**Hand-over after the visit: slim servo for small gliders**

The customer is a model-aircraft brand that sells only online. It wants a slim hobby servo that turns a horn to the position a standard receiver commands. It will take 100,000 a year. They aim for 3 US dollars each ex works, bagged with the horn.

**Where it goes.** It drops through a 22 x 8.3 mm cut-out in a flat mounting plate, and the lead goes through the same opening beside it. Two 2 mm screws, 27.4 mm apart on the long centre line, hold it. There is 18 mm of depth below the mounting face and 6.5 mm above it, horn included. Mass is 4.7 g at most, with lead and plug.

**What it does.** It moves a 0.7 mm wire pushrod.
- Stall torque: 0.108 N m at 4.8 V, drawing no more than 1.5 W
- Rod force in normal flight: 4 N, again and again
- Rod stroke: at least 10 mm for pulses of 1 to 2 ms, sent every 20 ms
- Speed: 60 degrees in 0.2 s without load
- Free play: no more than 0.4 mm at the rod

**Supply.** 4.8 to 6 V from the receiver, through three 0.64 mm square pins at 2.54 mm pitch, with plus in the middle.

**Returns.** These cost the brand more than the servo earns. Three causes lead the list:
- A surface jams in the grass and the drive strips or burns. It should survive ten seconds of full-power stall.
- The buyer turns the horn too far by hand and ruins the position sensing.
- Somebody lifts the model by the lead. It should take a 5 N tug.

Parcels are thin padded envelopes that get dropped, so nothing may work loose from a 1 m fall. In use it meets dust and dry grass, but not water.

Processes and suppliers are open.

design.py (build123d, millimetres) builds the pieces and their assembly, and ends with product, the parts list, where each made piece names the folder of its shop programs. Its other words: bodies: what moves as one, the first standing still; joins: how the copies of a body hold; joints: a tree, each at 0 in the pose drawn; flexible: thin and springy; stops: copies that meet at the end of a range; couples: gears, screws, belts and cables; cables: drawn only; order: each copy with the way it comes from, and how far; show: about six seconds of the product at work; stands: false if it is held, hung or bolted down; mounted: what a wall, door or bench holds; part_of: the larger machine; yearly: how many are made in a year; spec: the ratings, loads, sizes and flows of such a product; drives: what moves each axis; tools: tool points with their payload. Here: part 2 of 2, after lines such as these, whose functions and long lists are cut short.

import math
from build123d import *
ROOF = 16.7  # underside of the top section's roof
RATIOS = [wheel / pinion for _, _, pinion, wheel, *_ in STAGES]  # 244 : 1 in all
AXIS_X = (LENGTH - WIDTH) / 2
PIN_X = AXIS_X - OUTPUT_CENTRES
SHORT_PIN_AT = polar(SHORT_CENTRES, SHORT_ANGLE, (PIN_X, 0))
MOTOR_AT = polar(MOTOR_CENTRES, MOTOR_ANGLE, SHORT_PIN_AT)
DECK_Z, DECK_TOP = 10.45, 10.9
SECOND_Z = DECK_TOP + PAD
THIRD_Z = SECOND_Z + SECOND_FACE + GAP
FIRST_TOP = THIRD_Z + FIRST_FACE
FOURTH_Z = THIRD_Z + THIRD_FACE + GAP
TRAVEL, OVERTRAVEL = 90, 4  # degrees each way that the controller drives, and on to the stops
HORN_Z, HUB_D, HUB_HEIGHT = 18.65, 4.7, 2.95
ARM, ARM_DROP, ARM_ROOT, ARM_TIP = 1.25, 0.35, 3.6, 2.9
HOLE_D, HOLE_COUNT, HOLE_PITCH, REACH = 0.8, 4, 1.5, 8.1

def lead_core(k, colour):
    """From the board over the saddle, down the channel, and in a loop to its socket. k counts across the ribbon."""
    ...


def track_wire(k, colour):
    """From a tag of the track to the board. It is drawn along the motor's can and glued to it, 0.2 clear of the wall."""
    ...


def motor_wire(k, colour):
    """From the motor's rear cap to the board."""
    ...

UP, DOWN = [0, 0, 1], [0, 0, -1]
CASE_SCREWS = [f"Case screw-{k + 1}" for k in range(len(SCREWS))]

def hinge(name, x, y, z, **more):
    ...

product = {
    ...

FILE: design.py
    "joints": [
        hinge("output", AXIS_X, 0, ROOF, range=[-TRAVEL, TRAVEL]),  # the controller's limit, short of the stops; pulses of 1 to 2 ms use half of it
        hinge("fourth gear", PIN_X, 0, FOURTH_Z),
        hinge("third gear", AXIS_X, 0, THIRD_Z),
        hinge("second gear", PIN_X, 0, SECOND_Z),
        hinge("first gear", *SHORT_PIN_AT, FIRST_TOP),
        hinge("rotor", *MOTOR_AT, DECK_Z),
    ],
    "stops": [{"joint": "output", "at": side * (TRAVEL + OVERTRAVEL), "between": ["Output gear-1", "Top section-1"]} for side in (-1, 1)],
    "couples": [
        {"follows": "fourth gear", "drive": "output", "ratio": -RATIOS[4], "between": ["Fourth gear-1", "Output gear-1"]},
        {"follows": "third gear", "drive": "fourth gear", "ratio": -RATIOS[3], "between": ["Third gear-1", "Fourth gear-1"]},
        {"follows": "second gear", "drive": "third gear", "ratio": -RATIOS[2], "between": ["Second gear-1", "Third gear-1"]},
        {"follows": "first gear", "drive": "second gear", "ratio": -RATIOS[1], "between": ["First gear-1", "Second gear-1"]},
        {"follows": "rotor", "drive": "first gear", "ratio": -RATIOS[0], "between": ["Pinion-1", "First gear-1"]},
    ],
    # The motor's 0.75 mN m, less 3% lost in the bridge, gives 0.108 N m at stall through 244 : 1 at 61%; its 17000 rpm are 417 deg/s without load.
    # At stall the last four meshes have 105 to 115 MPa at the root with one pair carrying, and 38 at the rated load; moist PA6-GF30 bears about 170 in bending, and 50 in fatigue.
    # Contact ratios are 1.2 or more, and 1.1 with the bores' play taken up. At stall the stop lug takes 55 N, 39 MPa.
    "drives": [{"joint": "output", "by": ["Motor can-1", "Motor shaft-1"], "rated": 0.036, "peak": 0.108, "speed": 333, "brake": False}],
    "tools": [{"on": "Horn-1", "at": [AXIS_X - REACH, 0, HORN_Z + HUB_HEIGHT - ARM_DROP], "payload_kg": 0.45}],
    # Supply: 4.8 to 6 V (7.5 at most) from the receiver's battery, under 10 mA at rest and 0.3 A at stall, by the red and black cores (1 A) to J1.
    # Logic: 3.3 V and 3 mA from the regulator U2, for the controller U1, the two gate lines and the track.
    # Command: the white core to J1, through R1 to U1. Without pulses U1 leaves the motor off; there is no stop button or brake.
    # Motor: the bridge Q1, Q2, Q4, Q5 (over 1 A) with its level shifters Q3, Q6, by the red and blue motor leads from J2. U1 reads the supply and chops it to 4.8 V at most.
    # Position sensor: the track RV1 lies across the logic rail (0.7 mA); its wiper reaches U1's 10-bit converter, 0.21 deg or 2.4 us a count. Three wires.
    "cables": [
        *[lead_core(k, colour) for k, colour in ((-1, "white"), (0, "red"), (1, "black"))],
        *[motor_wire(k, colour) for k, colour in enumerate(("red", "blue"))],
        *[track_wire(k, colour) for k, colour in ((-1, "black"), (0, "yellow"), (1, "red"))],
    ],
    "order": [
        {"put": ["Middle section-1"]},
        {"put": ["Gear pin-1"], "from": UP, "travel": 8},
        {"put": ["Motor can-1", "Motor shaft-1", "Pinion-1"], "from": DOWN, "travel": 14},
        {"put": ["Short pin-1"], "from": UP, "travel": 5},  # down to the motor's face
        {"group": "wiper shaft", "steps": [
            {"put": ["Wiper carrier-1"]},
            {"put": ["Potentiometer shaft-1"], "from": DOWN, "travel": 10},
            {"put": ["Wiper-1"], "from": DOWN, "travel": 3}]},  # last, so that only the shaft's foot passes the fingers
        {"put": ["@wiper shaft"], "from": DOWN, "travel": 14},
        {"put": ["Second gear-1"], "from": UP, "travel": 8},
        {"put": ["First gear-1"], "from": UP, "travel": 8},
        {"put": ["Third gear-1"], "from": UP, "travel": 8},
        {"put": ["Fourth gear-1"], "from": UP, "travel": 8},
        {"put": ["Output gear-1"], "from": UP, "travel": 6},  # on the shaft's flat, with the lug toward the gear pin, while the shaft's foot stands on an anvil; it then keeps the other gears in
        {"put": ["Track-1"], "from": DOWN, "travel": 6},
        {"put": ["Cover plate-1"], "from": DOWN, "travel": 9},
        {"put": ["Control board-1"], "from": DOWN, "travel": 18},  # its pads and the track's tags stand free beyond the middle section, where the wires are soldered
        {"put": ["Plug housing-1", "Plug contact-1", "Plug contact-2", "Plug contact-3"], "from": UP, "travel": 20},
        {"put": ["Bottom section-1"], "from": DOWN, "travel": 8},
        {"put": ["Top section-1"], "from": UP, "travel": 10},
        {"put": CASE_SCREWS, "from": UP, "travel": 18},
        {"put": ["Top label-1"], "from": UP, "travel": 5},
        {"put": ["Side label-1"], "from": [0, -1, 0], "travel": 5},
        {"put": ["Horn-1"], "from": UP, "travel": 5},
        {"put": ["Horn screw-1"], "from": UP, "travel": 6},
    ],
    "show": [
        {"move": {"output": 45}, "seconds": 0.8},
        {"move": {"output": -45}, "seconds": 1.2},
        {"move": {"output": TRAVEL}, "seconds": 1.4},
        {"move": {"output": -TRAVEL}, "seconds": 1.7},
        {"move": {"output": 0}, "seconds": 0.9},
    ],
    "stands": False,
    "mounted": ["Top section-1"],
    "part_of": "model aircraft",
    "spec": {"grams": 4.7, "volts": 4.8, "watts": 1.5, "loads": [{"joint": "output", "newton_metres": 0.108}]},
}
